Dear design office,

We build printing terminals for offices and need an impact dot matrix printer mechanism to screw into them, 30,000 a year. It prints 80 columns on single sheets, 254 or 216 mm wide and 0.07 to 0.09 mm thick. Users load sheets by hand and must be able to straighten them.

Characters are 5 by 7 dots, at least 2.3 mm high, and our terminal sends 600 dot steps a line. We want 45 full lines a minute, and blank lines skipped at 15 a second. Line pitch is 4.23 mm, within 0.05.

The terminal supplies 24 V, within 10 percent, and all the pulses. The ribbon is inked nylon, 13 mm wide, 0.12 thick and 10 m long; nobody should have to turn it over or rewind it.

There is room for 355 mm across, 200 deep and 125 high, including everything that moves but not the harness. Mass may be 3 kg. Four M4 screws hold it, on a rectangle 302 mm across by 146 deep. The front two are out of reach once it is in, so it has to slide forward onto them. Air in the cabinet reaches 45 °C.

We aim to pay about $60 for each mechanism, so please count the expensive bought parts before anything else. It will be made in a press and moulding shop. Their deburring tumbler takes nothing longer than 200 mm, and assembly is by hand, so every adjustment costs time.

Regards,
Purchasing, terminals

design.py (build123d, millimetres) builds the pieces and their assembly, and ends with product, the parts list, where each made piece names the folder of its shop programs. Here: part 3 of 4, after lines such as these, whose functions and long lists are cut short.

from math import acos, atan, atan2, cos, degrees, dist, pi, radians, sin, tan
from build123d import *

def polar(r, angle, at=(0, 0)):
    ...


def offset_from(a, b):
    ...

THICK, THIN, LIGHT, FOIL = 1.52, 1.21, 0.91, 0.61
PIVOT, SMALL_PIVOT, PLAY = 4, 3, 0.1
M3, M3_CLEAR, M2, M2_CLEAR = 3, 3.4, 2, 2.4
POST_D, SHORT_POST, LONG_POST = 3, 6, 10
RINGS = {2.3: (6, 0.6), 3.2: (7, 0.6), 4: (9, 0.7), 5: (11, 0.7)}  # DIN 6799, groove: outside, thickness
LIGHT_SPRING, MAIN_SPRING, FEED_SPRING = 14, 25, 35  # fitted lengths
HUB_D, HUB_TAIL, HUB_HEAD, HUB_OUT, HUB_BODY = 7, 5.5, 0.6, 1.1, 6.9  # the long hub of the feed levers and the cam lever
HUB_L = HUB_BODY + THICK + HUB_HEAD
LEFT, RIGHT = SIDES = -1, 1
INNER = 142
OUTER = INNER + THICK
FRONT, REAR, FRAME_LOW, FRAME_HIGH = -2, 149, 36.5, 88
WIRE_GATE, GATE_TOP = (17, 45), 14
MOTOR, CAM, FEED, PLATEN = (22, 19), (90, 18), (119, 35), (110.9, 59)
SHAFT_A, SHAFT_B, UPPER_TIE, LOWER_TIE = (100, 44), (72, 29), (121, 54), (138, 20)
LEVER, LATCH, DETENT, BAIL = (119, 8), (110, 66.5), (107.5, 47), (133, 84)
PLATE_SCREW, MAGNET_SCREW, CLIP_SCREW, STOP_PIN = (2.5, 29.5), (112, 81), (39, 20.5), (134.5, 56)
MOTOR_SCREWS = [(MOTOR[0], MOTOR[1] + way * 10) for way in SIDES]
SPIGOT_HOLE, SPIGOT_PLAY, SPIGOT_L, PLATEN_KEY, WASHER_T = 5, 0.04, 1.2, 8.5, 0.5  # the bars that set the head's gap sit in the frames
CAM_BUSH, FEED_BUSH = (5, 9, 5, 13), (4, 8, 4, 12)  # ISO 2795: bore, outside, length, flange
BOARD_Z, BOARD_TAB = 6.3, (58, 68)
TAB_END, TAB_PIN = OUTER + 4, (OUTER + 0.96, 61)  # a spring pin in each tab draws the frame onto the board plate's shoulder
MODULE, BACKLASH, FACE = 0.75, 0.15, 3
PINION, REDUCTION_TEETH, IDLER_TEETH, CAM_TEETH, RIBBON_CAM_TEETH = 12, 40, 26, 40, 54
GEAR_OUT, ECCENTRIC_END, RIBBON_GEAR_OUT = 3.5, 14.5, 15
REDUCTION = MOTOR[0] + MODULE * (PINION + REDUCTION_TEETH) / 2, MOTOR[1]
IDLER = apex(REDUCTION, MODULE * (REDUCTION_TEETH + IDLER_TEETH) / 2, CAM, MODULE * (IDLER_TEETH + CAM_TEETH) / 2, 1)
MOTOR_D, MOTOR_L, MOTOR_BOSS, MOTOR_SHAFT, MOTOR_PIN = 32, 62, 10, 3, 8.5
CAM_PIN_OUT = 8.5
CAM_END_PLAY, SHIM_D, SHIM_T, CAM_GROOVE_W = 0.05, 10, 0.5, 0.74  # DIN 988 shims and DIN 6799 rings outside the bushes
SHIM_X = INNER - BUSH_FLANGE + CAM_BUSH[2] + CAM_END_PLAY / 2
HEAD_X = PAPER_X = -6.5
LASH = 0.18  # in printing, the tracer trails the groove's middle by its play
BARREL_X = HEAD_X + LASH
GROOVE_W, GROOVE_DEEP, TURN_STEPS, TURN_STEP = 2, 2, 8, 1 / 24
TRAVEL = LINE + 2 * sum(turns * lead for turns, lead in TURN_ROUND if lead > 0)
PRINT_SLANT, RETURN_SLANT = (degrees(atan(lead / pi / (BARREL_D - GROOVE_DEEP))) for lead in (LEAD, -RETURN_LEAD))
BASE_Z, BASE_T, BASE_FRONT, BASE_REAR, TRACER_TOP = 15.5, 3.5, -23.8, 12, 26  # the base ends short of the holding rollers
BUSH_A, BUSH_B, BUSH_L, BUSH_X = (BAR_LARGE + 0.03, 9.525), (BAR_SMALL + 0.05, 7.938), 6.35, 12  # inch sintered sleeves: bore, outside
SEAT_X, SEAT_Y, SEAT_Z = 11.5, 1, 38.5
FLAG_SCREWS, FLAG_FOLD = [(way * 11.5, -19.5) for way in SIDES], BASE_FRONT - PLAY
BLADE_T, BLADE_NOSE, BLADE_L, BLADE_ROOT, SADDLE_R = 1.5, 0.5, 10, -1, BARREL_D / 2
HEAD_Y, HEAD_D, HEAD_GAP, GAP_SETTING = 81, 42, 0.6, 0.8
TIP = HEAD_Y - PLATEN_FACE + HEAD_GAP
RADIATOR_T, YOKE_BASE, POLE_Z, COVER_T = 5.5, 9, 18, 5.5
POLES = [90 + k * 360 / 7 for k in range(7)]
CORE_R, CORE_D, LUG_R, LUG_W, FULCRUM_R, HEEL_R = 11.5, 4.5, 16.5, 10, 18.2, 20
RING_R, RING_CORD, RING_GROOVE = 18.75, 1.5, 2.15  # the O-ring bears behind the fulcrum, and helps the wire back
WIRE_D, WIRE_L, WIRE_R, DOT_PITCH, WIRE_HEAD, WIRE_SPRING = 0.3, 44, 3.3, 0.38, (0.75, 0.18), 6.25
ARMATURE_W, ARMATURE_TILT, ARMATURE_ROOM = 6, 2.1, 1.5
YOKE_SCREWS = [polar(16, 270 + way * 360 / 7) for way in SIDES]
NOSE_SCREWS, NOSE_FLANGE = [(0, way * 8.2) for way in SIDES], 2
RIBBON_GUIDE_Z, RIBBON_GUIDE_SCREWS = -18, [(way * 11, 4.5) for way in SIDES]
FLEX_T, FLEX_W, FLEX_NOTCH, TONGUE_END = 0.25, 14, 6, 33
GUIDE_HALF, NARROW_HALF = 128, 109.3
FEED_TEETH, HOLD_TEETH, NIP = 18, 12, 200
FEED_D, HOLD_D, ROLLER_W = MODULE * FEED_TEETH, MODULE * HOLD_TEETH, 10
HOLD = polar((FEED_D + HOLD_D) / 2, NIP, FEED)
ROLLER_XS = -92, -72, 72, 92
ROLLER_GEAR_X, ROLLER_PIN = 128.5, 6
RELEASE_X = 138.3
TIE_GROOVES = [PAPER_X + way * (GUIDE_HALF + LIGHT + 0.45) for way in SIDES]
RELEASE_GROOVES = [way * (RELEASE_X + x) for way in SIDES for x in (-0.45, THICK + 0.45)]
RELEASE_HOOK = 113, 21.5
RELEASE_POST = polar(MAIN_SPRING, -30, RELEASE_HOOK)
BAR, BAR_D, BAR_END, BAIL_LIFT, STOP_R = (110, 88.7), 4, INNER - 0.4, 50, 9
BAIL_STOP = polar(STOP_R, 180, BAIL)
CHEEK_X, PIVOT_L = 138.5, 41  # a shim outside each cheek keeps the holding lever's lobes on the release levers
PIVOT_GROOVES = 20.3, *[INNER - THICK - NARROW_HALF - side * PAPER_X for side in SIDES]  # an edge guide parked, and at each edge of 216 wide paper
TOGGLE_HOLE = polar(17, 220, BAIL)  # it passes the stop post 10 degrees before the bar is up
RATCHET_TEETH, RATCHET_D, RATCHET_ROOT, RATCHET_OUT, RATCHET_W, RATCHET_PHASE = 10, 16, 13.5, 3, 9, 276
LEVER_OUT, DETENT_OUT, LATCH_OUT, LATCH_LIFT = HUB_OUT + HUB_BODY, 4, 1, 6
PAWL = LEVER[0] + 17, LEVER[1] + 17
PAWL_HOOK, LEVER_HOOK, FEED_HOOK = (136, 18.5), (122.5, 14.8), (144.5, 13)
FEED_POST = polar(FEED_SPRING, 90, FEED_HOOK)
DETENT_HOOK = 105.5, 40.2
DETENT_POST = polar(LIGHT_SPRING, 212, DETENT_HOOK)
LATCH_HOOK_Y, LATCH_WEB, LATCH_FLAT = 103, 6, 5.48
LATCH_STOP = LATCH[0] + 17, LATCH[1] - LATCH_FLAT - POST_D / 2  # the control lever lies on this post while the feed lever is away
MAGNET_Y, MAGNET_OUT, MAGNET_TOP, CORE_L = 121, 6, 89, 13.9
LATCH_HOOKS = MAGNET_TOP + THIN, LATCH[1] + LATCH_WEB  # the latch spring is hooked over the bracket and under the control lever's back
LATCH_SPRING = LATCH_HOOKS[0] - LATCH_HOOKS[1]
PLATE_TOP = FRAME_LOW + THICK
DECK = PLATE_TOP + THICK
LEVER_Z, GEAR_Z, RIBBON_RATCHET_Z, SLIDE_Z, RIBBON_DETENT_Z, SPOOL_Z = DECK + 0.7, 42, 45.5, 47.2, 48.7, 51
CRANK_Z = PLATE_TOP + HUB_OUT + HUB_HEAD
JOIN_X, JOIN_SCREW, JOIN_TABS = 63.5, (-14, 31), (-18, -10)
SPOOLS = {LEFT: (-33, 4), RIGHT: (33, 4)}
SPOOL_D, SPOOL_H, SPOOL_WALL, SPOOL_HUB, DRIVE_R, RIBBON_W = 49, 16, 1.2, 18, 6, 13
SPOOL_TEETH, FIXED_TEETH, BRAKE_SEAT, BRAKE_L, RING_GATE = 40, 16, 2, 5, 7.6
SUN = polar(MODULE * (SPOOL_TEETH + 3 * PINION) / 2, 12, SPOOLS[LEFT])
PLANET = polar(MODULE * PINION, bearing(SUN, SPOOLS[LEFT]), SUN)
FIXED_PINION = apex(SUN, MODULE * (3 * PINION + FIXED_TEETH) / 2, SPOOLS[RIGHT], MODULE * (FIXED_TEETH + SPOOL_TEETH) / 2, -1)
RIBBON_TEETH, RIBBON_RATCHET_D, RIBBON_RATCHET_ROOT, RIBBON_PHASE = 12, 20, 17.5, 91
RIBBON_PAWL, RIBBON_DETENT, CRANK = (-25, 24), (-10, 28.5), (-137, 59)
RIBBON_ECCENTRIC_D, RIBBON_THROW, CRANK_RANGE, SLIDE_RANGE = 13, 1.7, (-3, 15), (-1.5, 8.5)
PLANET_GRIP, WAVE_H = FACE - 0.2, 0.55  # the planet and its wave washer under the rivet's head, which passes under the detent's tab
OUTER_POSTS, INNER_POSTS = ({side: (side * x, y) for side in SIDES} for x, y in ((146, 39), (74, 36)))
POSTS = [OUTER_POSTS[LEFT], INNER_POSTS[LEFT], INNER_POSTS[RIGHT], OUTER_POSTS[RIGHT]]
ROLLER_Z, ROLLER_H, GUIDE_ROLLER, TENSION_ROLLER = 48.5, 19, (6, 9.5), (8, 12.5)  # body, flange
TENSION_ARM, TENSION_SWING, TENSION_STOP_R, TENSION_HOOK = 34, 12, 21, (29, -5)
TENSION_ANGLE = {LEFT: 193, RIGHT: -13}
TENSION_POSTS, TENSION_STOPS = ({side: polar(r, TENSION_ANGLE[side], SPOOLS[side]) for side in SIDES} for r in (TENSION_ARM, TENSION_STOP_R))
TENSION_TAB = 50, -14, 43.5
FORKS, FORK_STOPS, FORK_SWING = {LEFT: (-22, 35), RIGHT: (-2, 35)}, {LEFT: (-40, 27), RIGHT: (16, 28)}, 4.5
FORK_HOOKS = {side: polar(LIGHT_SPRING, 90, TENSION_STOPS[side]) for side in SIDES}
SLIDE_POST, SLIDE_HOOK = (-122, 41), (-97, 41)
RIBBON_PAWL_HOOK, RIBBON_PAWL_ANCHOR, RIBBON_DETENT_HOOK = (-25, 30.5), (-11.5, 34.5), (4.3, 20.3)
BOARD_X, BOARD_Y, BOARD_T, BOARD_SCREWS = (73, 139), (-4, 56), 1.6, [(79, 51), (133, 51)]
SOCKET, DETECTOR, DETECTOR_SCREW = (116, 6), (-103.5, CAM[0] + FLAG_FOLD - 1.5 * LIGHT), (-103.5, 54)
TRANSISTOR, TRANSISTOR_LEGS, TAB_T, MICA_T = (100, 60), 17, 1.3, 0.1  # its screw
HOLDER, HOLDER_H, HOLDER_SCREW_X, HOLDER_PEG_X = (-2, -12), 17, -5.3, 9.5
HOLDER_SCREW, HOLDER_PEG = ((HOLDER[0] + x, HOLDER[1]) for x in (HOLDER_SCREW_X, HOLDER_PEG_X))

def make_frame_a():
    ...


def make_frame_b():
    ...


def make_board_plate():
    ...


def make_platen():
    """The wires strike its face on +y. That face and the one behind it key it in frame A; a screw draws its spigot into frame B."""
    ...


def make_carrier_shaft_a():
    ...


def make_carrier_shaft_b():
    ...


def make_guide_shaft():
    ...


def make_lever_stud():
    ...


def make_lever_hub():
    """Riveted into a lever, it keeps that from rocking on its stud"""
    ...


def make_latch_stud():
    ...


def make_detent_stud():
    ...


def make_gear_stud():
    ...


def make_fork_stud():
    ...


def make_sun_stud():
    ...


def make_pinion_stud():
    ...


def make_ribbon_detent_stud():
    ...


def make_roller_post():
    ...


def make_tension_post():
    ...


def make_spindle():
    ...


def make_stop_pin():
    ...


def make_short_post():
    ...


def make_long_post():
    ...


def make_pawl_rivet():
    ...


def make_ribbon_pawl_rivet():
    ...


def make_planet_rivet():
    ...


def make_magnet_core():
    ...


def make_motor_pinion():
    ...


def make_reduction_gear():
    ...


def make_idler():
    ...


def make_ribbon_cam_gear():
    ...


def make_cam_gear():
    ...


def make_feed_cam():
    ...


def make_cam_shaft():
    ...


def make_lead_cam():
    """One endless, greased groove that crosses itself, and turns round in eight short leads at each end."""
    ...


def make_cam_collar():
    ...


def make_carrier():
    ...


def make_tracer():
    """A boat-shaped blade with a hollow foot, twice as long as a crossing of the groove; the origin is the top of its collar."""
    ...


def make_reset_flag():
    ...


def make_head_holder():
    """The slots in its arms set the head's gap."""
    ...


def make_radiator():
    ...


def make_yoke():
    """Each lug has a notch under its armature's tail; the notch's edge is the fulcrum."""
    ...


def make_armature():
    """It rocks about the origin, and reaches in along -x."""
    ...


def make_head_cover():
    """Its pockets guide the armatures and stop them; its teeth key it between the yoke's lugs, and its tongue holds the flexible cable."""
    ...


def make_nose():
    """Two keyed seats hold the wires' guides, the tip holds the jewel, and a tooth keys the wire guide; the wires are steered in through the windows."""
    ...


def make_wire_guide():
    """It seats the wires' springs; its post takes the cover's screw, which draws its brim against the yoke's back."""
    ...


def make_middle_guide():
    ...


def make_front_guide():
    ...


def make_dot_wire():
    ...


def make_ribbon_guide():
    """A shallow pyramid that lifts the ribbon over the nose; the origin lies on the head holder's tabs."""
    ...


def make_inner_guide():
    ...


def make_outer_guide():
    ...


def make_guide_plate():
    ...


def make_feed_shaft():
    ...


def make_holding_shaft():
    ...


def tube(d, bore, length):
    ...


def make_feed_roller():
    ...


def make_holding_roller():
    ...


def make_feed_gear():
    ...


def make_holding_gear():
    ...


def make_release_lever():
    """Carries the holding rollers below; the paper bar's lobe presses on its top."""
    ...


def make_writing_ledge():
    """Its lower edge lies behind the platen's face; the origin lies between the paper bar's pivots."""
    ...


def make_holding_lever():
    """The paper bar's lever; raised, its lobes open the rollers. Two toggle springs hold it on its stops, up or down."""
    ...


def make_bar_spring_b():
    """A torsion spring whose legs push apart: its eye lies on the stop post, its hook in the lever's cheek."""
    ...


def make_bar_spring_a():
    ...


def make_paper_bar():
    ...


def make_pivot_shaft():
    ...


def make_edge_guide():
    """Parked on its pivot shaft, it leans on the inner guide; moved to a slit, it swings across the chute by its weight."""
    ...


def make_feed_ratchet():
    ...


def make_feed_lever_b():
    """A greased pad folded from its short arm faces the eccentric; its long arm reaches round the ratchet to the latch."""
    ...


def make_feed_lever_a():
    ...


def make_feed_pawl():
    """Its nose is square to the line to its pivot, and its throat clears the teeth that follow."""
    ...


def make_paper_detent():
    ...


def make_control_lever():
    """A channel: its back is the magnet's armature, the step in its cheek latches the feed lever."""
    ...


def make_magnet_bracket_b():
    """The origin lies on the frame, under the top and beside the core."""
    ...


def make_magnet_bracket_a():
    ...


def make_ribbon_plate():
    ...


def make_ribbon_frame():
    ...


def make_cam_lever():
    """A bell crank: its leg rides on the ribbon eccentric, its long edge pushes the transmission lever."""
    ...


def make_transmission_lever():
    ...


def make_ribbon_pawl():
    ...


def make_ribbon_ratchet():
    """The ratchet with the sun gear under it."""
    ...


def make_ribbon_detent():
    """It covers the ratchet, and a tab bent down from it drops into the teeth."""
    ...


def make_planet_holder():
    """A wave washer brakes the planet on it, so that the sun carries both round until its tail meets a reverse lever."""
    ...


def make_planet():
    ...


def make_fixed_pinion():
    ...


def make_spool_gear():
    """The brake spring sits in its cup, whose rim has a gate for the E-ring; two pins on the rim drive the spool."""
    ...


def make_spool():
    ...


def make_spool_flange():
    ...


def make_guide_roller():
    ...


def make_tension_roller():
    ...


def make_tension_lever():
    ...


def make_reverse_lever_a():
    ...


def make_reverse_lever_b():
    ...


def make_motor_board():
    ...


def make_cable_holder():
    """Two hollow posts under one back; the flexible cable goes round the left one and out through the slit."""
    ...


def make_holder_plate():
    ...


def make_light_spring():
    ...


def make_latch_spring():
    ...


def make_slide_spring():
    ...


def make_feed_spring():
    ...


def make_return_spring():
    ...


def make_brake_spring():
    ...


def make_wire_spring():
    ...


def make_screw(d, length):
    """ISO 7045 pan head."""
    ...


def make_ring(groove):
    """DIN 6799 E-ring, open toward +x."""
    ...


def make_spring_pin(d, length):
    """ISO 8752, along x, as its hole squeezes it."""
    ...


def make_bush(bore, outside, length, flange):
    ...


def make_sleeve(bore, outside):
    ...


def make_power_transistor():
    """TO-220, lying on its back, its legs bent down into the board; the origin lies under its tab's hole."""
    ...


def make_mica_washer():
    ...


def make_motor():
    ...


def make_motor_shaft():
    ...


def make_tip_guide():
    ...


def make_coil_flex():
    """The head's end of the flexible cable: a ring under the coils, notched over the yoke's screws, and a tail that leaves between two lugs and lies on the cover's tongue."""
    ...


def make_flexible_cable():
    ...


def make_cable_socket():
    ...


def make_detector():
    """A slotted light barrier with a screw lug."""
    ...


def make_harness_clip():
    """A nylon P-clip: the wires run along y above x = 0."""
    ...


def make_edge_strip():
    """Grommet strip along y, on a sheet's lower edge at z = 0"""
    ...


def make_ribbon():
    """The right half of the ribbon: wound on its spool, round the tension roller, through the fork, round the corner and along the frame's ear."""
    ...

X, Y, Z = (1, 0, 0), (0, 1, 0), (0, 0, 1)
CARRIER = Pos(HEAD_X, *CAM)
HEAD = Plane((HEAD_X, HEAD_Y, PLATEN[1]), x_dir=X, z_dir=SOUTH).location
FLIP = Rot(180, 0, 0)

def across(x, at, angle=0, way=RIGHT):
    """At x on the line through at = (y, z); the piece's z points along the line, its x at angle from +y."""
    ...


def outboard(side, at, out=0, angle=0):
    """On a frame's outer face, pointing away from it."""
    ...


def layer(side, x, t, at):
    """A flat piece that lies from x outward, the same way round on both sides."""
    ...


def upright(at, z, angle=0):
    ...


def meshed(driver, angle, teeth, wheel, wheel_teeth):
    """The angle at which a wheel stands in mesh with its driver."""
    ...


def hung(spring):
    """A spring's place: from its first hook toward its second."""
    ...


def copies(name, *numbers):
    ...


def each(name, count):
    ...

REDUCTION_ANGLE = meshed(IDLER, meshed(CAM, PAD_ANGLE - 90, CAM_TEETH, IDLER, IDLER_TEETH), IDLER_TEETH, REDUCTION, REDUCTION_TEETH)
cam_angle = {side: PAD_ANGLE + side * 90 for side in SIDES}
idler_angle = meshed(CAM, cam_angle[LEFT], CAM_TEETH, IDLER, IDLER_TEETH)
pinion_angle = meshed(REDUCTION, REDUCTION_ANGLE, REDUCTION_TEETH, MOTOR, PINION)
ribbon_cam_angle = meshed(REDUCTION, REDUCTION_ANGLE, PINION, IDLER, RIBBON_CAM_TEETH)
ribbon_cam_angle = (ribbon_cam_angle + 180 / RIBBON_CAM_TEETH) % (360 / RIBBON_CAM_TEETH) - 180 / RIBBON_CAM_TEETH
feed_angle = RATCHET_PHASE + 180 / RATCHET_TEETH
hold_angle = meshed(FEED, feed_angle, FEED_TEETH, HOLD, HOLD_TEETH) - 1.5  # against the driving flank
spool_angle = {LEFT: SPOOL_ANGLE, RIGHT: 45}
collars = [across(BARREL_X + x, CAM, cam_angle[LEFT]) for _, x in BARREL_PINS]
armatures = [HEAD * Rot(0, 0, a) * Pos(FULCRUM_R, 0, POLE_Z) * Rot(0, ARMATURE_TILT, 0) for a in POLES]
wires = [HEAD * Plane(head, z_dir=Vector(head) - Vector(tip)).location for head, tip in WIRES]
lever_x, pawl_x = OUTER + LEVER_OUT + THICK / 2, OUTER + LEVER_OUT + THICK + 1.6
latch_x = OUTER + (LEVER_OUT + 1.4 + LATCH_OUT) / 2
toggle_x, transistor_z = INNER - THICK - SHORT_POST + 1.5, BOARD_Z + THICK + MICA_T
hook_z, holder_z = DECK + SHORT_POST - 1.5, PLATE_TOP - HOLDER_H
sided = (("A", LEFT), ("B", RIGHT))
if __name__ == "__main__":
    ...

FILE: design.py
    # Springs: body and hook, body and hook
    light_springs = [
        *[(f"feed lever {k}", (side * pawl_x, *LEVER_HOOK), f"pawl {k}", (side * pawl_x, *PAWL_HOOK)) for k, side in sided],
        ("frame", (OUTER + SHORT_POST - 1.5, *DETENT_POST), "detent", (OUTER + SHORT_POST - 1.5, *DETENT_HOOK)),
        *[("frame", (*TENSION_STOPS[side], hook_z), f"fork {k}", (*FORK_HOOKS[side], hook_z - 1)) for k, side in sided],
        *[("frame", (side * TENSION_TAB[0], TENSION_TAB[1] - 1.5 * THICK, TENSION_TAB[2]), f"tension {k}", (side * 60, -7.4, TENSION_TAB[2] - 0.5)) for k, side in sided],
        ("slide", (*RIBBON_PAWL_ANCHOR, SLIDE_Z - 1.6), "ribbon pawl", (*RIBBON_PAWL_HOOK, SLIDE_Z - 1.6)),
        ("frame", (*FORK_STOPS[RIGHT], DECK + LONG_POST - 1.5), "ribbon detent", (*RIBBON_DETENT_HOOK, RIBBON_DETENT_Z - 1.6))]
    latch_springs = [("frame", (side * latch_x, LATCH_HOOK_Y, LATCH_HOOKS[0]), f"latch {k}", (side * latch_x, LATCH_HOOK_Y, LATCH_HOOKS[1])) for k, side in sided]
    feed_springs = [("frame", (side * (OUTER + LONG_POST - 1.5), *FEED_POST), f"feed lever {k}", (side * lever_x, *FEED_HOOK)) for k, side in sided]
    return_springs = [("frame", (side * (INNER - SHORT_POST + 1.5), *RELEASE_POST), "release", (side * (RELEASE_X + THICK / 2), *RELEASE_HOOK)) for side in SIDES]
    slide_spring = "frame", (*SLIDE_POST, PLATE_TOP + SHORT_POST - 1.5), "slide", (*SLIDE_HOOK, SLIDE_Z - 2.3)

    screw = {length: make_screw(M3, length) for length in (5, 6, 8, 10, 20)}
    ring = {groove: make_ring(groove) for groove in RINGS}
    small_pin, pin, barrel_pin = make_spring_pin(1.5, 8), make_spring_pin(2, 10), make_spring_pin(3, 24)

    short_post, long_post, small_screw = make_short_post(), make_long_post(), make_screw(M2, 4)
    lever_stud, lever_hub, washer, shim = make_lever_stud(), make_lever_hub(), tube(7, 3.2, WASHER_T), tube(SHIM_D, CAM_BUSH[0] + 0.06, SHIM_T)

    def several(piece, places):
        return [place * piece for place in places]

    def both(piece, place):
        return [place(side) * piece for side in SIDES]

    assembly = Compound(children=[
        Pos(-INNER, 0, 0) * make_frame_a(),  # Frame A-1
        Pos(INNER, 0, 0) * make_frame_b(),  # Frame B-1
        Pos(0, 0, BOARD_Z) * make_board_plate(),  # Board plate-1
        across(0, PLATEN, 90) * make_platen(),  # Platen-1
        outboard(RIGHT, PLATEN, WASHER_T) * screw[8],  # Platen screw-1
        across(0, SHAFT_A) * make_carrier_shaft_a(),  # Carrier shaft A-1

        across(0, SHAFT_B) * make_carrier_shaft_b(),  # Carrier shaft B-1
        *several(make_guide_shaft(), [across(0, at) for at in (UPPER_TIE, LOWER_TIE)]),  # Guide shaft
        *several(washer, [outboard(LEFT, SHAFT_A), outboard(RIGHT, SHAFT_A), outboard(RIGHT, PLATEN)]),  # Spigot washer
        *[outboard(side, at, WASHER_T * (at == SHAFT_A)) * screw[8] for side in SIDES for at in (SHAFT_A, SHAFT_B, UPPER_TIE, LOWER_TIE)],  # Shaft screw
        *both(make_bush(*CAM_BUSH), lambda side: across(side * INNER, CAM, way=-side)),  # Cam bush
        *both(make_bush(*FEED_BUSH), lambda side: across(side * INNER, FEED, way=-side)),  # Feed bush
        *both(lever_stud, lambda side: outboard(side, LEVER)),  # Lever stud
        *both(make_latch_stud(), lambda side: outboard(side, LATCH)),  # Latch stud
        outboard(RIGHT, DETENT) * make_detent_stud(),  # Detent stud-1
        *several(make_gear_stud(), [outboard(LEFT, at) for at in (REDUCTION, IDLER)]),  # Gear stud
        *both(long_post, lambda side: outboard(side, FEED_POST)),  # Long post
        outboard(RIGHT, DETENT_POST) * short_post,  # Short post
        *both(make_stop_pin(), lambda side: outboard(side, STOP_PIN)),  # Stop pin

        across(-INNER, MOTOR, way=LEFT) * Rot(180, 180, 0) * make_motor(),  # Motor-1
        across(-INNER, MOTOR, pinion_angle, LEFT) * make_motor_shaft(),  # Motor shaft-1
        *[outboard(LEFT, at) * screw[5] for at in MOTOR_SCREWS],  # Motor screw
        outboard(LEFT, MOTOR, 0, pinion_angle) * make_motor_pinion(),  # Motor pinion-1
        outboard(LEFT, MOTOR, MOTOR_PIN, pinion_angle) * small_pin,  # Small pin
        outboard(LEFT, REDUCTION, 0, REDUCTION_ANGLE) * make_reduction_gear(),  # Reduction gear-1
        outboard(LEFT, IDLER, 0, idler_angle) * make_idler(),  # Idler-1
        outboard(LEFT, IDLER, 0, ribbon_cam_angle) * make_ribbon_cam_gear(),  # Ribbon cam gear-1
        *[outboard(LEFT, at, RIBBON_GEAR_OUT + FACE + PLAY, 90) * ring[3.2] for at in (REDUCTION, IDLER)],  # Gear ring
        outboard(LEFT, CAM, 0, cam_angle[LEFT]) * make_cam_gear(),  # Cam gear-1
        outboard(RIGHT, CAM, 0, cam_angle[RIGHT]) * make_feed_cam(),  # Feed cam-1
        *both(pin, lambda side: outboard(side, CAM, CAM_PIN_OUT, cam_angle[side])),  # Pin
        across(0, CAM, cam_angle[LEFT]) * make_cam_shaft(),  # Cam shaft-1
        *both(shim, lambda side: across(side * SHIM_X, CAM, way=side)),  # Cam shim
        *both(ring[4], lambda side: across(side * (SHIM_X + SHIM_T), CAM, way=side)),  # Cam ring
        across(BARREL_X, CAM, cam_angle[LEFT]) * make_lead_cam(),  # Lead cam-1
        *several(make_cam_collar(), collars),  # Cam collar
        *several(barrel_pin, collars),  # Barrel pin

        CARRIER * make_carrier(),  # Carrier-1
        *both(make_sleeve(*BUSH_A), lambda side: across(HEAD_X + side * BUSH_X, SHAFT_A)),  # Carrier bush A
        across(HEAD_X, SHAFT_B) * make_sleeve(*BUSH_B),  # Carrier bush B-1
        CARRIER * upright((0, 0), BASE_Z - 0.05, PRINT_SLANT) * make_tracer(),  # Tracer-1
        CARRIER * upright((0, 0), TRACER_TOP + 0.1, 90) * ring[4],  # Tracer ring-1
        CARRIER * Pos(0, 0, BASE_Z + BASE_T) * make_reset_flag(),  # Reset flag-1
        *[CARRIER * upright(at, BASE_Z + BASE_T + LIGHT) * small_screw for at in FLAG_SCREWS],  # Flag screw
        HEAD * make_head_holder(),  # Head holder-1
        *both(screw[8], lambda side: CARRIER * Pos(side * SEAT_X, SEAT_Y, SEAT_Z + THICK)),  # Head screw
        HEAD * make_radiator(),  # Radiator-1
        HEAD * make_yoke(),  # Yoke-1
        *[HEAD * upright(at, -THICK) * FLIP * screw[10] for at in YOKE_SCREWS],  # Yoke screw
        HEAD * Pos(0, 0, YOKE_BASE) * make_coil_flex(),  # Coil flex-1
        *several(tube(9.4, CORE_D + 0.15, 8.2), [HEAD * upright(polar(CORE_R, a), YOKE_BASE + FLEX_T) for a in POLES]),  # Head coil
        HEAD * make_nose(),  # Nose-1
        *several(make_screw(M2, 6), [HEAD * upright(at, -NOSE_FLANGE) * FLIP for at in NOSE_SCREWS]),  # Nose screw
        HEAD * Pos(0, 0, TIP) * make_tip_guide(),  # Tip guide-1
        HEAD * make_front_guide(),  # Front guide-1
        HEAD * make_middle_guide(),  # Middle guide-1
        HEAD * make_wire_guide(),  # Wire guide-1
        *several(make_dot_wire(), wires),  # Dot wire
        *several(make_wire_spring(), [wire * Pos(0, 0, -WIRE_HEAD[1] - WIRE_SPRING) for wire in wires]),  # Wire spring
        *several(make_armature(), armatures),  # Armature
        HEAD * Pos(0, 0, POLE_Z + (LIGHT + RING_GROOVE) / 2) * Torus(RING_R, RING_CORD / 2),  # Armature ring-1
        HEAD * Pos(0, 0, POLE_Z) * make_head_cover(),  # Head cover-1
        HEAD * Pos(0, 0, POLE_Z + 3.3) * make_screw(2.2, 6.5),  # Cover screw-1
        HEAD * Pos(0, 0, RIBBON_GUIDE_Z) * make_ribbon_guide(),  # Ribbon guide-1
        *[HEAD * upright(at, RIBBON_GUIDE_Z - 1.4) * FLIP * small_screw for at in RIBBON_GUIDE_SCREWS],  # Guide screw

        Pos(PAPER_X, *FEED) * make_inner_guide(),  # Inner guide-1
        Pos(PAPER_X, *FEED) * make_outer_guide(),  # Outer guide-1
        *both(make_guide_plate(), lambda side: Pos(PAPER_X, 0, 0) * layer(side, GUIDE_HALF, LIGHT, FEED)),  # Guide plate
        *[across(x - 0.35, at, 180) * ring[5] for at in (UPPER_TIE, LOWER_TIE) for x in TIE_GROOVES],  # Guide ring
        *[across(x - 0.35, UPPER_TIE, 180) * ring[5] for x in RELEASE_GROOVES],  # Release ring
        across(0, FEED, feed_angle) * make_feed_shaft(),  # Feed shaft-1
        *several(make_feed_roller(), [across(PAPER_X + x - ROLLER_W / 2, FEED) for x in ROLLER_XS]),  # Feed roller
        across(ROLLER_GEAR_X, FEED, feed_angle) * make_feed_gear(),  # Feed gear-1
        across(ROLLER_GEAR_X + ROLLER_PIN, FEED, feed_angle) * pin,  # Pin
        across(0, HOLD, hold_angle) * make_holding_shaft(),  # Holding shaft-1
        *several(make_holding_roller(), [across(PAPER_X + x - ROLLER_W / 2, HOLD) for x in ROLLER_XS]),  # Holding roller
        across(ROLLER_GEAR_X, HOLD, hold_angle) * make_holding_gear(),  # Holding gear-1
        across(ROLLER_GEAR_X + ROLLER_PIN, HOLD, hold_angle) * small_pin,  # Small pin
        *both(make_release_lever(), lambda side: layer(side, RELEASE_X, THICK, UPPER_TIE)),  # Release lever

        Pos(0, *BAIL) * make_writing_ledge(),  # Writing ledge-1
        *both(short_post, lambda side: across(side * (INNER - THICK), BAIL_STOP, way=-side)),  # Short post
        Pos(0, *BAIL) * make_holding_lever(),  # Holding lever-1
        across(0, BAR) * make_paper_bar(),  # Paper bar-1
        across(-toggle_x, BAIL_STOP) * make_bar_spring_a(),  # Bar spring A-1
        across(toggle_x, BAIL_STOP) * make_bar_spring_b(),  # Bar spring B-1
        *both(ring[3.2], lambda side: across(side * (CHEEK_X + THIN + 0.1), BAR, 0, side)),  # Bar ring
        *both(shim, lambda side: across(side * (INNER - THICK), BAIL, way=-side)),  # Bar shim
        *both(make_pivot_shaft(), lambda side: across(side * (INNER - THICK), BAIL, way=-side)),  # Pivot shaft
        *both(make_edge_guide(), lambda side: layer(side, INNER - THICK - PIVOT_GROOVES[0] - FOIL / 2, FOIL, BAIL)),  # Edge guide
        *both(screw[10], lambda side: outboard(side, BAIL, THIN)),  # Pivot screw

        *both(make_feed_ratchet(), lambda side: across(side * (OUTER + RATCHET_OUT + RATCHET_W / 2), FEED, feed_angle)),  # Feed ratchet
        *both(small_pin, lambda side: outboard(side, FEED, RATCHET_OUT + RATCHET_W / 2, feed_angle)),  # Small pin
        across(-OUTER - LEVER_OUT, LEVER) * make_feed_lever_a(),  # Feed lever A-1
        across(OUTER + LEVER_OUT, LEVER) * make_feed_lever_b(),  # Feed lever B-1
        *both(lever_hub, lambda side: outboard(side, LEVER, HUB_OUT)),  # Lever hub
        *both(make_feed_pawl(), lambda side: layer(side, OUTER + LEVER_OUT + THICK + PLAY, THICK, PAWL)),  # Feed pawl
        *both(make_pawl_rivet(), lambda side: outboard(side, PAWL, LEVER_OUT + THICK)),  # Pawl rivet
        *both(ring[3.2], lambda side: outboard(side, LEVER, HUB_OUT + HUB_L + PLAY, 180)),  # Lever ring
        *both(make_control_lever(), lambda side: Pos(side * latch_x, *LATCH)),  # Control lever
        *both(ring[3.2], lambda side: outboard(side, LATCH, LEVER_OUT + 1.4 + PLAY)),  # Lever ring
        layer(RIGHT, OUTER + DETENT_OUT, THICK, DETENT) * make_paper_detent(),  # Paper detent-1
        outboard(RIGHT, DETENT, DETENT_OUT + THICK + PLAY) * ring[3.2],  # Lever ring
        Pos(-OUTER, MAGNET_Y, MAGNET_TOP) * make_magnet_bracket_a(),  # Magnet bracket A-1
        Pos(OUTER, MAGNET_Y, MAGNET_TOP) * make_magnet_bracket_b(),  # Magnet bracket B-1
        *both(make_magnet_core(), lambda side: Pos(side * (OUTER + MAGNET_OUT), MAGNET_Y, MAGNET_TOP) * FLIP),  # Magnet core
        *both(tube(9, 4.15, 12), lambda side: Pos(side * (OUTER + MAGNET_OUT), MAGNET_Y, MAGNET_TOP) * FLIP),  # Magnet coil
        *both(screw[5], lambda side: outboard(side, MAGNET_SCREW, THIN)),  # Magnet screw

        Pos(0, 0, FRAME_LOW) * make_ribbon_plate(),  # Ribbon plate-1
        *both(screw[5], lambda side: outboard(side, PLATE_SCREW)),  # Plate screw
        Pos(0, 0, PLATE_TOP) * make_ribbon_frame(),  # Ribbon frame-1
        *both(screw[5], lambda side: across(side * (JOIN_X + THICK), JOIN_SCREW, way=side)),  # Ribbon frame screw
        *several(make_roller_post(), [upright(at, PLATE_TOP) for at in POSTS]),  # Roller post
        *several(make_guide_roller(), [upright(at, ROLLER_Z) for at in POSTS]),  # Guide roller
        *several(washer, [upright(POSTS[3], SLIDE_Z - PLAY + z) for z in (0, WASHER_T)]),  # Roller washer
        *[upright(at, ROLLER_Z + ROLLER_H + PLAY, 90) * ring[2.3] for at in POSTS + list(TENSION_POSTS.values())],  # Roller ring
        upright(CRANK, PLATE_TOP) * lever_stud,  # Lever stud
        upright(CRANK, CRANK_Z) * make_cam_lever(),  # Cam lever-1
        upright(CRANK, PLATE_TOP + HUB_OUT + HUB_L) * FLIP * lever_hub,  # Lever hub
        upright(CRANK, PLATE_TOP + HUB_OUT + HUB_L + PLAY, 180) * ring[3.2],  # Ribbon ring
        upright(SLIDE_POST, PLATE_TOP) * short_post,  # Short post
        Pos(0, 0, SLIDE_Z) * make_transmission_lever(),  # Transmission lever-1
        upright(RIBBON_PAWL, SLIDE_Z - PLAY - THIN) * make_ribbon_pawl(),  # Ribbon pawl-1
        upright(RIBBON_PAWL, SLIDE_Z) * FLIP * make_ribbon_pawl_rivet(),  # Ribbon pawl rivet-1
        upright(SUN, DECK) * make_sun_stud(),  # Sun stud-1
        upright(SUN, LEVER_Z) * make_planet_holder(),  # Planet holder-1
        upright(PLANET, LEVER_Z + THIN) * make_planet_rivet(),  # Planet rivet-1
        upright(PLANET, LEVER_Z + THIN + WAVE_H, meshed(SUN, RIBBON_PHASE, PINION, PLANET, PINION)) * make_planet(),  # Planet-1
        upright(PLANET, LEVER_Z + THIN) * tube(7.4, 4.3, WAVE_H),  # Wave washer-1

        upright(SUN, GEAR_Z, RIBBON_PHASE) * make_ribbon_ratchet(),  # Ribbon ratchet-1
        upright(RIBBON_DETENT, DECK) * make_ribbon_detent_stud(),  # Ribbon detent stud-1
        upright(RIBBON_DETENT, RIBBON_DETENT_Z) * make_ribbon_detent(),  # Ribbon detent-1
        upright(RIBBON_DETENT, RIBBON_DETENT_Z + THIN + PLAY, 90) * ring[2.3],  # Roller ring
        upright(SUN, RIBBON_DETENT_Z + 1.3 + PLAY, 90) * ring[3.2],  # Ribbon ring
        upright(FIXED_PINION, DECK) * make_pinion_stud(),  # Pinion stud-1

        upright(FIXED_PINION, GEAR_Z, meshed(SPOOLS[RIGHT], spool_angle[RIGHT], SPOOL_TEETH, FIXED_PINION, FIXED_TEETH)) * make_fixed_pinion(),  # Fixed pinion-1
        upright(FIXED_PINION, GEAR_Z + FACE + PLAY, 90) * ring[3.2],  # Ribbon ring
        *both(make_fork_stud(), lambda side: upright(FORKS[side], DECK)),  # Fork stud
        upright(FORKS[LEFT], LEVER_Z) * make_reverse_lever_b(),  # Reverse lever B-1
        upright(FORKS[RIGHT], LEVER_Z) * make_reverse_lever_a(),  # Reverse lever A-1
        *both(ring[3.2], lambda side: upright(FORKS[side], LEVER_Z + THIN + PLAY, -90)),  # Ribbon ring
        *[upright(at, DECK) * short_post for at in (*TENSION_STOPS.values(), FORK_STOPS[LEFT])],  # Short post
        upright(FORK_STOPS[RIGHT], DECK) * long_post,  # Long post
        *both(make_spindle(), lambda side: upright(SPOOLS[side], DECK)),  # Spindle
        *both(make_tension_lever(), lambda side: upright(SPOOLS[side], LEVER_Z, TENSION_ANGLE[side]) * (Pos(0, 0, THIN) * FLIP if side == LEFT else Pos())),  # Tension lever
        *both(make_tension_post(), lambda side: upright(TENSION_POSTS[side], LEVER_Z + THIN)),  # Tension post
        *both(make_tension_roller(), lambda side: upright(TENSION_POSTS[side], ROLLER_Z)),  # Tension roller
        *both(make_spool_gear(), lambda side: upright(SPOOLS[side], GEAR_Z, spool_angle[side])),  # Spool gear
        *both(make_brake_spring(), lambda side: upright(SPOOLS[side], GEAR_Z + BRAKE_SEAT)),  # Brake spring
        *both(tube(9, 4.3, 0.8), lambda side: upright(SPOOLS[side], GEAR_Z + BRAKE_SEAT + BRAKE_L)),  # Brake washer
        *both(ring[3.2], lambda side: upright(SPOOLS[side], GEAR_Z + BRAKE_SEAT + BRAKE_L + 0.8, spool_angle[side] + 90)),  # Brake ring
        *both(make_spool(), lambda side: upright(SPOOLS[side], SPOOL_Z, spool_angle[side])),  # Spool
        *both(make_spool_flange(), lambda side: upright(SPOOLS[side], SPOOL_Z + SPOOL_H - SPOOL_WALL, spool_angle[side] + 45)),  # Spool flange
        *both(make_ribbon(), lambda side: Pos(0, 0, PLATEN[1]) * Rot(0, 90 - 90 * side, 0)),  # Ribbon

        Pos(BOARD_X[0], BOARD_Y[0], BOARD_Z - BOARD_T) * make_motor_board(),  # Motor board-1
        *both(pin, lambda side: upright((side * TAB_PIN[0], TAB_PIN[1]), BOARD_Z + 2) * Rot(0, 90, 0)),  # Pin
        *[upright(at, BOARD_Z - BOARD_T) * FLIP * screw[5] for at in BOARD_SCREWS],  # Board screw
        upright(TRANSISTOR, transistor_z - MICA_T) * make_mica_washer(),  # Mica washer-1
        upright(TRANSISTOR, transistor_z) * make_power_transistor(),  # Power transistor-1
        upright(TRANSISTOR, transistor_z + TAB_T) * screw[5],  # Transistor screw-1
        upright(SOCKET, BOARD_Z) * make_cable_socket(),  # Cable socket-1
        Pos(0, 0, holder_z + 0.1) * make_flexible_cable(),  # Flexible cable-1
        Pos(*HOLDER, PLATE_TOP) * make_cable_holder(),  # Cable holder-1
        Pos(*HOLDER, holder_z - THICK) * make_holder_plate(),  # Holder plate-1
        Pos(*HOLDER_SCREW, DECK) * screw[20],  # Holder screw-1
        upright(DETECTOR, BOARD_Z + THICK) * make_detector(),  # Reset detector-1
        upright(DETECTOR_SCREW, BOARD_Z + THICK + 3) * screw[6],  # Detector screw-1
        outboard(RIGHT, (CLIP_SCREW[0], CLIP_SCREW[1] + 11), 0, -90) * make_harness_clip(),  # Harness clip-1
        outboard(RIGHT, CLIP_SCREW, 2.6) * screw[6],  # Clip screw-1
        Pos(INNER, sum(WIRE_GATE) / 2, GATE_TOP) * make_edge_strip(),  # Edge strip-1

        *both(short_post, lambda side: across(side * INNER, RELEASE_POST, way=-side)),  # Short post
        *both(short_post, lambda side: outboard(side, LATCH_STOP)),  # Short post
        *several(make_light_spring(), map(hung, light_springs)),  # Light spring
        *several(make_latch_spring(), map(hung, latch_springs)),  # Latch spring
        *several(make_feed_spring(), map(hung, feed_springs)),  # Feed spring
        *several(make_return_spring(), map(hung, return_springs)),  # Return spring
        hung(slide_spring) * make_slide_spring(),  # Slide spring-1
    ])

    def made(material, finish, *names, **words):
        return {name: dict(folder=name.lower().replace(" ", "_"), material=material, finish=finish, **words) for name in names}

    def bought(what, *names, **words):
        return {name: dict(bought=what, **words) for name in names}

    def pinned(size, load):
        return f"slotted spring pin ISO 8752 {size}, heavy duty, {load} kN"

    SHEET, ACETAL, FREE_CUTTING = "steel DC01", "acetal (POM)", "free-cutting steel 11SMnPb30"
    motor_name = "DC motor 24 V 10 W with tachogenerator, 32 x 62"
    spring_pin = dict(material="spring steel", finish="oiled spring steel", flexible=True)
    bronze = dict(material="sintered bronze SINT-A50, oil-soaked", finish="bronze")
    pieces = {
        **made(SHEET, "zinc steel", "Frame A", "Frame B", "Board plate", "Ribbon plate", "Ribbon frame", "Holding lever", "Inner guide", "Outer guide", "Guide plate",
               "Edge guide", "Release lever", "Magnet bracket A", "Magnet bracket B", "Head holder", "Reset flag", "Holder plate", "Cam lever",
               "Transmission lever", "Ribbon pawl", "Ribbon detent", "Planet holder", "Tension lever", "Reverse lever A", "Reverse lever B", "Feed lever A", "Feed lever B",
               "Feed pawl", "Paper detent", "Control lever"),
        **made(SHEET, "blackened steel", "Writing ledge"),
        **made(SHEET, "nickel", "Armature"),
        **made("brass C260", "brass", "Lever hub", set=True),
        **made("cold-heading steel C10C", "zinc steel", "Lever stud", "Latch stud", "Detent stud", "Gear stud", "Fork stud", "Sun stud", "Pinion stud", "Ribbon detent stud",
               "Roller post", "Tension post", "Spindle", "Short post", "Long post", "Stop pin", "Pawl rivet", "Ribbon pawl rivet", "Planet rivet", "Magnet core", set=True),
        **made("steel C45", "steel", "Platen", "Cam shaft", "Tracer", "Paper bar"),
        **made("hardened shaft steel", "polished steel", "Carrier shaft A", "Carrier shaft B"),
        **made(FREE_CUTTING, "steel", "Guide shaft", "Feed shaft", "Holding shaft", "Pivot shaft", "Cam collar"),
        **made("PA6-GF30", "white plastic", "Motor pinion"),
        **made(ACETAL, "white plastic", "Reduction gear", "Idler", "Ribbon cam gear", "Cam gear", "Feed gear", "Holding gear", "Feed ratchet",
               "Ribbon ratchet", "Planet", "Fixed pinion", "Spool gear", "Guide roller", "Tension roller"),
        **made(ACETAL, "black plastic", "Lead cam", "Feed cam"),
        **made("PBT-GF30", "black plastic", "Nose", "Wire guide", "Middle guide", "Front guide", "Head cover"),
        **made("PBT-GF30", "light grey plastic", "Ribbon guide"),
        **made("ABS", "dark grey plastic", "Spool", "Spool flange", "Cable holder"),
        **made("rubber NBR", "black rubber", "Feed roller", "Holding roller"),
        **made("aluminium A380", "aluminium", "Carrier"),
        **made("aluminium A380", "black paint", "Radiator"),
        **made("sintered steel", "steel", "Yoke"),
        **made("spring steel", "steel", "Light spring", "Latch spring", "Feed spring", "Return spring", "Slide spring", "Brake spring", "Wire spring", "Dot wire"),
        **made("spring steel", "steel", "Bar spring A", "Bar spring B", flexible=True),
        **made("FR4", "green", "Motor board"),
        **bought("ISO7045 M3x5, thread lock", "Motor screw", "Plate screw", "Ribbon frame screw", "Magnet screw", "Board screw"),
        **bought("ISO7045 M3x5, polycarbonate", "Transistor screw", material="PC", finish="white plastic"),
        **bought("ISO7045 M3x6, nylon patch", "Detector screw", "Clip screw"),
        **bought("ISO7045 M3x8, thread lock", "Shaft screw", "Platen screw", "Head screw"),
        **bought("ISO7045 M3x10, thread lock", "Yoke screw", "Pivot screw"),
        **bought("ISO7045 M3x20, nylon patch", "Holder screw"),
        **bought("ISO7045 M2x4, thread lock", "Flag screw", "Guide screw"),
        **bought("ISO7045 M2x6, thread lock", "Nose screw"),
        **bought("TAPPING 2.2x6.5", "Cover screw"),
        **bought("DIN6799 2.3", "Roller ring", finish="zinc steel"),
        **bought("DIN6799 3.2", "Bar ring", "Gear ring", "Lever ring", "Ribbon ring", "Brake ring"),
        **bought("DIN6799 4", "Tracer ring", "Cam ring"),
        **bought("shim ring 5 x 10 x 0.5, steel, DIN 988", "Cam shim", "Bar shim", material="steel strip, cold rolled", finish="steel", grams=0.231),
        **bought("DIN6799 5", "Guide ring", "Release ring"),
        **bought("ISO7089 M3", "Roller washer", "Spigot washer"),
        **bought("ISO7089 M4", "Brake washer"),
        **bought("wave spring washer 4.3 x 7.4 x 0.12, 2 N at 0.55 high", "Wave washer", material="spring steel", finish="steel", grams=0.03, flexible=True),
        **bought("ORING 36x1.5", "Armature ring"),
        **bought(pinned("1.5 x 8", 1.58), "Small pin", grams=0.066, **spring_pin),
        **bought(pinned("2 x 10", 2.82), "Pin", grams=0.146, **spring_pin),
        **bought(pinned("3 x 24", 6.32), "Barrel pin", grams=0.796, **spring_pin),
        **bought("flanged sintered bush 5 x 9 x 5, flange 13 x 2", "Cam bush", grams=2.36, **bronze),
        **bought("flanged sintered bush 4 x 8 x 4, flange 12 x 2", "Feed bush", grams=1.82, **bronze),
        **bought("sintered bronze sleeve 5/16 x 3/8 x 1/4 inch", "Carrier bush A", grams=0.9, **bronze),
        **bought("sintered bronze sleeve 1/4 x 5/16 x 1/4 inch", "Carrier bush B", grams=0.75, **bronze),
        **bought("Darlington transistor TIP120, TO-220, 60 V 5 A", "Power transistor", material="copper", finish="black plastic", grams=2),
        **bought("mica insulator for TO-220, 13 x 18 x 0.1, with heat compound", "Mica washer", material="mica", finish="light grey plastic", grams=0.07),
        **bought(motor_name, "Motor", material="steel", finish="zinc steel", grams=170,
                 threads=[{"male": False, "d": M3, "pitch": 0.5, "from": [*offset_from(MOTOR, at), 0], "to": [*offset_from(MOTOR, at), -4.5]} for at in MOTOR_SCREWS]),
        **bought(motor_name, "Motor shaft", material="steel", finish="steel", grams=1),
        **bought("bobbin coil 24 V 20 ohm, 380 turns of 0.09 wire, 9.4 x 8.2", "Head coil", material="copper", finish="copper", grams=0.7),
        **bought("bobbin coil 24 V 110 ohm, 9 x 12", "Magnet coil", material="copper", finish="dark grey plastic", grams=3.5),
        **bought("ruby tip guide for seven 0.3 wires", "Tip guide", material="glass", finish="clear", grams=0.05),
        # The cable is soldered to the coil flex's tail once the head is on its carrier; the loop between them is among the cables
        **bought("flexible printed circuit, polyimide, 10 ways, coil end", "Coil flex", material="polyimide", finish="#b8862e plastic", grams=0.4, flexible=True),
        **bought("flexible printed cable, 10 ways, board end", "Flexible cable", material="PET", finish="#e6dcc0 plastic", grams=1.2, flexible=True),
        **bought("flexible cable socket, 10 ways, 2.54 pitch", "Cable socket", material="PBT-GF30", finish="black plastic", grams=2),
        **bought("slotted light barrier, 3 mm gap, 5 V", "Reset detector", material="PC", finish="black plastic", grams=1.5),
        **bought("nylon P-clip 6 mm, 10 wide, M3, white", "Harness clip", material="pa6", finish="white plastic", grams=0.65, flexible=True),
        **bought("nylon grommet strip for 1.5 sheet, 24 long", "Edge strip", material="pa6", finish="black plastic", grams=0.15, flexible=True),
        **bought("inked nylon ribbon, 13 mm, with a reversing eyelet near each end", "Ribbon", material="fabric", finish="black fabric", grams=6.5, flexible=True),
    }

    cam_parts = ["Cam shaft-1", "Lead cam-1", "Cam gear-1", "Feed cam-1", "Pin-1", "Pin-2", *[copy for name in ("Cam collar", "Barrel pin", "Cam shim", "Cam ring") for copy in each(name, 2)]]
    bodies = {
        "frame": ["Frame A-1"],
        "motor": ["Motor shaft-1", "Motor pinion-1", "Small pin-1"],
        "reduction": ["Reduction gear-1"], "idler": ["Idler-1"], "ribbon cam": ["Ribbon cam gear-1"], "cam": cam_parts,
        "carriage": ["Carrier-1", *each("Carrier bush A", 2), "Carrier bush B-1", "Reset flag-1", "Head holder-1", "Radiator-1", "Yoke-1", "Coil flex-1", "Nose-1", "Tip guide-1",
                     "Front guide-1", "Middle guide-1", "Wire guide-1", "Armature ring-1", "Head cover-1", "Cover screw-1", "Ribbon guide-1", *each("Head coil", 7), *each("Wire spring", 7),
                     *[copy for name in ("Flag", "Head", "Yoke", "Nose", "Guide") for copy in each(f"{name} screw", 2)]],
        "tracer": ["Tracer-1", "Tracer ring-1"],
        **{f"{body} {n}": [f"{name}-{n}"] for n in range(1, 8) for body, name in (("armature", "Armature"), ("wire", "Dot wire"))},
        "feed rollers": ["Feed shaft-1", "Feed gear-1", "Pin-3", "Small pin-3", "Small pin-4", *each("Feed roller", 4), *each("Feed ratchet", 2)],
        "release": each("Release lever", 2),
        "holding rollers": ["Holding shaft-1", "Holding gear-1", "Small pin-2", *each("Holding roller", 4)],
        "paper bar": ["Holding lever-1", "Paper bar-1", "Bar spring A-1", "Bar spring B-1", *each("Bar ring", 2)],
        "detent": ["Paper detent-1"], "cam lever": ["Cam lever-1", "Lever hub-3"], "slide": ["Transmission lever-1", "Ribbon pawl rivet-1"], "ribbon pawl": ["Ribbon pawl-1"],
        "ribbon ratchet": ["Ribbon ratchet-1"], "ribbon detent": ["Ribbon detent-1"], "planet": ["Planet-1"], "fixed pinion": ["Fixed pinion-1"],
        "planet holder": ["Planet holder-1", "Planet rivet-1", "Wave washer-1"],
        **{f"guide roller {n}": [f"Guide roller-{n}"] for n in range(1, 5)},
    }
    joints, followers, stops = [], [], []

    def hinge(name, on, at, axis, span=None, **words):
        joints.append({"name": name, "type": "hinge", "on": on, "moves": name, "at": at, "axis": axis, **({"range": span} if span else {}), **words})

    def slide(name, on, at, axis, span, **words):
        joints.append({"name": name, "type": "slide", "on": on, "moves": name, "at": at, "axis": axis, "range": span, **words})

    def follows(joint, toward, *between):
        followers.append({"joint": joint, "between": between, **({"toward": toward} if toward else {"pushed": True})})

    def stop(joint, at, *between):
        stops.append({"joint": joint, "at": at, "between": between})

    def geared(follower, driver, teeth, driver_teeth, *between):
        return {"follows": follower, "drive": driver, "ratio": -driver_teeth / teeth, "between": between}

    for name, at, out in (("motor", MOTOR, 0), ("reduction", REDUCTION, 9), ("idler", IDLER, 4), ("ribbon cam", IDLER, 12), ("cam", CAM, 0)):
        hinge(name, "frame", (-OUTER - out, *at), X)
    slide("carriage", "frame", (HEAD_X, *SHAFT_A), X, [LASH + side * (TRAVEL + GROOVE_W - BLADE_T) / 2 for side in SIDES])
    hinge("tracer", "carriage", (HEAD_X, CAM[0], CAM[1] + BASE_Z + 5), Z, [RETURN_SLANT - PRINT_SLANT - 2, 2])
    follows("carriage", None, "Tracer-1", "Lead cam-1")
    follows("tracer", None, "Tracer-1", "Lead cam-1")
    for n, (armature, wire) in enumerate(zip(armatures, wires), 1):
        hinge(f"armature {n}", "carriage", armature.position, armature.y_axis.direction, [-ARMATURE_TILT, 0])
        stop(f"armature {n}", -ARMATURE_TILT, f"Armature-{n}", "Yoke-1")
        slide(f"wire {n}", "carriage", wire.position, -wire.z_axis.direction, [-0.1, HEAD_GAP])
        follows(f"wire {n}", -1, f"Dot wire-{n}", f"Armature-{n}")
    hinge("paper bar", "frame", (0, *BAIL), X, [-BAIL_LIFT, 0], holds_by=["Holding lever-1", "Release lever-1"])
    hinge("release", "frame", (0, *UPPER_TIE), X, [-2, 0])
    follows("release", 1, "Release lever-1", "Holding lever-1")
    hinge("feed rollers", "frame", (0, *FEED), X)
    hinge("holding rollers", "release", (0, *HOLD), X)
    follows("feed rollers", None, "Feed ratchet-2", "Feed pawl-2")  # pawl A pushes the other ratchet likewise
    hinge("detent", "frame", (OUTER + DETENT_OUT, *DETENT), X, [-2, 10])
    follows("detent", -1, "Paper detent-1", "Feed ratchet-2")
    for n, (k, side) in enumerate(sided, 1):
        bodies |= {f"feed lever {k}": [f"Feed lever {k}-1", f"Lever hub-{n}", f"Pawl rivet-{n}"], f"pawl {k}": [f"Feed pawl-{n}"], f"latch {k}": [f"Control lever-{n}"],
                   f"spool {k}": [f"Spool gear-{n}", f"Spool-{n}", f"Spool flange-{n}"], f"fork {k}": [f"Reverse lever {'BA'[n - 1]}-1"],
                   f"tension {k}": [f"Tension lever-{n}", f"Tension post-{n}", f"Roller ring-{4 + n}"], f"roller {k}": [f"Tension roller-{n}"]}
        hinge(f"latch {k}", "frame", (side * latch_x, *LATCH), X, [0, LATCH_LIFT])
        stop(f"latch {k}", 0, f"Control lever-{n}", f"Short post-{9 + n}")
        stop(f"latch {k}", LATCH_LIFT, f"Control lever-{n}", f"Magnet core-{n}")
        hinge(f"feed lever {k}", "frame", (side * lever_x, *LEVER), X, [-2, 17])
        follows(f"feed lever {k}", 1, f"Feed lever {k}-1", ("Cam gear-1", "Feed cam-1")[n - 1], f"Control lever-{n}")
        hinge(f"pawl {k}", f"feed lever {k}", (side * (lever_x + THICK), *PAWL), X, [-5, 12])
        follows(f"pawl {k}", -1, f"Feed pawl-{n}", f"Feed ratchet-{n}")
        hinge(f"spool {k}", "frame", (*SPOOLS[side], GEAR_Z), Z)
        hinge(f"fork {k}", "frame", (*FORKS[side], LEVER_Z), Z, sorted((0, side * FORK_SWING)))
        hinge(f"tension {k}", "frame", (*SPOOLS[side], LEVER_Z), Z, sorted((0, side * TENSION_SWING)))
        hinge(f"roller {k}", f"tension {k}", (*TENSION_POSTS[side], PLATEN[1]), Z)
    hinge("cam lever", "frame", (*CRANK, CRANK_Z + HUB_L / 2), Z, CRANK_RANGE)
    follows("cam lever", -1, "Cam lever-1", "Ribbon cam gear-1")
    slide("slide", "frame", (0, INNER_POSTS[LEFT][1], SLIDE_Z), X, SLIDE_RANGE)
    follows("slide", -1, "Transmission lever-1", "Cam lever-1")

    hinge("ribbon pawl", "slide", (*RIBBON_PAWL, SLIDE_Z - 1), Z, [-6, 15])
    follows("ribbon pawl", -1, "Ribbon pawl-1", "Ribbon ratchet-1")
    hinge("ribbon detent", "frame", (*RIBBON_DETENT, RIBBON_DETENT_Z), Z, [-6, 1])
    follows("ribbon detent", 1, "Ribbon detent-1", "Ribbon ratchet-1")
    hinge("planet holder", "frame", (*SUN, LEVER_Z), Z, after={f"fork {k}": side * FORK_SWING for k, side in sided})
    for name, on, at in (("ribbon ratchet", "planet holder", SUN), ("planet", "planet holder", PLANET), ("fixed pinion", "frame", FIXED_PINION)):
        hinge(name, on, (*at, GEAR_Z + 1), Z)
    for n, at in enumerate(POSTS, 1):
        hinge(f"guide roller {n}", "frame", (*at, PLATEN[1]), Z)
    follows("ribbon ratchet", None, "Ribbon ratchet-1", "Ribbon pawl-1")

    follows("spool A", None, "Spool gear-1", "Planet-1")
    follows("fixed pinion", None, "Fixed pinion-1", "Planet-1")
    couples = [
        geared("reduction", "motor", REDUCTION_TEETH, PINION, "Reduction gear-1", "Motor pinion-1"),
        geared("idler", "reduction", IDLER_TEETH, REDUCTION_TEETH, "Idler-1", "Reduction gear-1"),
        geared("cam", "idler", CAM_TEETH, IDLER_TEETH, "Cam gear-1", "Idler-1"),
        geared("ribbon cam", "reduction", RIBBON_CAM_TEETH, PINION, "Ribbon cam gear-1", "Reduction gear-1"),
        geared("holding rollers", "feed rollers", HOLD_TEETH, FEED_TEETH, "Holding gear-1", "Feed gear-1"),
        geared("planet", "ribbon ratchet", PINION, PINION, "Planet-1", "Ribbon ratchet-1"),
        geared("spool B", "fixed pinion", SPOOL_TEETH, FIXED_TEETH, "Spool gear-2", "Fixed pinion-1")]

    def spring_entry(copy, place, length, first, second):
        return {"copy": copy, "from": [first, place.position], "to": [second, (place * Pos(0, 0, length)).position]}

    springs = [spring_entry(f"{name}-{n}", hung(spring), length, spring[0], spring[2])
               for name, length, kind in (("Light spring", LIGHT_SPRING, light_springs), ("Latch spring", LATCH_SPRING, latch_springs), ("Feed spring", FEED_SPRING, feed_springs),
                                          ("Return spring", MAIN_SPRING, return_springs), ("Slide spring", MAIN_SPRING, [slide_spring]))
               for n, spring in enumerate(kind, 1)]
    springs += [spring_entry(f"Wire spring-{n}", wire * Pos(0, 0, -WIRE_HEAD[1] - WIRE_SPRING), WIRE_SPRING, "carriage", f"wire {n}") for n, wire in enumerate(wires, 1)]
    springs += [spring_entry(f"Brake spring-{n}", upright(SPOOLS[side], GEAR_Z + BRAKE_SEAT), BRAKE_L, f"spool {k}", "frame") for n, (k, side) in enumerate(sided, 1)]
    # A bar spring's coils float between hook and eye, and rise with the lever
    springs += [{"copy": f"Bar spring {k}-1", "from": ["paper bar", (side * (CHEEK_X + THIN / 2), *TOGGLE_HOLE)], "to": ["frame", (side * toggle_x, *BAIL_STOP)]} for k, side in sided]

    riveted = {
        "Frame A-1": ["Lever stud-1", "Latch stud-1", "Long post-1", "Stop pin-1", "Short post-10", *each("Gear stud", 2)],
        "Frame B-1": ["Lever stud-2", "Latch stud-2", "Long post-2", "Stop pin-2", "Detent stud-1", *copies("Short post", 1, 11)],
        "Writing ledge-1": copies("Short post", 2, 3),
        "Ribbon plate-1": [*each("Roller post", 4), "Lever stud-3", "Short post-4"], "Cam lever-1": ["Lever hub-3"],
        "Ribbon frame-1": ["Sun stud-1", "Pinion stud-1", "Ribbon detent stud-1", "Long post-3", *each("Fork stud", 2), *each("Spindle", 2), *copies("Short post", 5, 6, 7)],
        "Transmission lever-1": ["Ribbon pawl rivet-1"], "Planet holder-1": ["Planet rivet-1"],
        **{f"Feed lever {k}-1": [f"Lever hub-{n}", f"Pawl rivet-{n}"] for n, k in enumerate("AB", 1)}, **{f"Tension lever-{n}": [f"Tension post-{n}"] for n in (1, 2)},
        "Magnet bracket A-1": ["Magnet core-1"], "Magnet bracket B-1": ["Magnet core-2"]}
    pinnings = [("Small pin-1", "Motor pinion-1", "Motor shaft-1"), ("Small pin-2", "Holding gear-1", "Holding shaft-1"), ("Pin-1", "Cam gear-1", "Cam shaft-1"),
                ("Pin-2", "Feed cam-1", "Cam shaft-1"), ("Pin-3", "Feed gear-1", "Feed shaft-1"), ("Pin-4", "Board plate-1"), ("Pin-5", "Board plate-1"),
                *[(f"Small pin-{n + 2}", f"Feed ratchet-{n}", "Feed shaft-1") for n in (1, 2)],
                ("Barrel pin-1", "Cam collar-1", "Lead cam-1", "Cam shaft-1"), ("Barrel pin-2", "Cam collar-2", "Cam shaft-1")]
    joins = [[pin_copy, sheet, "stake"] for sheet, studs in riveted.items() for pin_copy in studs]
    joins += [[pin_copy, other, "press"] for pin_copy, *others in pinnings for other in others]
    joins += [[f"{name} roller-{n}", f"{name} shaft-1", "glue"] for name in ("Feed", "Holding") for n in range(1, 5)]
    joins += [[copy, *join] for copy in each("Head coil", 7) for join in (("Coil flex-1", "solder"), ("Yoke-1", "glue"))]
    joins += [[f"{name} guide-1", "Nose-1", "glue"] for name in ("Tip", "Front", "Middle")]
    joins += [[copy, "Carrier-1", "press"] for copy in (*each("Carrier bush A", 2), "Carrier bush B-1")]
    joins += [[copy, "Motor board-1", "solder"] for copy in ("Cable socket-1", "Power transistor-1")]
    joins += [["Coil flex-1", "Head cover-1", "glue"], ["Edge strip-1", "Frame B-1", "clamp"]]
    joins += [["Flexible cable-1", "Cable socket-1", "press"]]  # plugged in between the socket's spring contacts
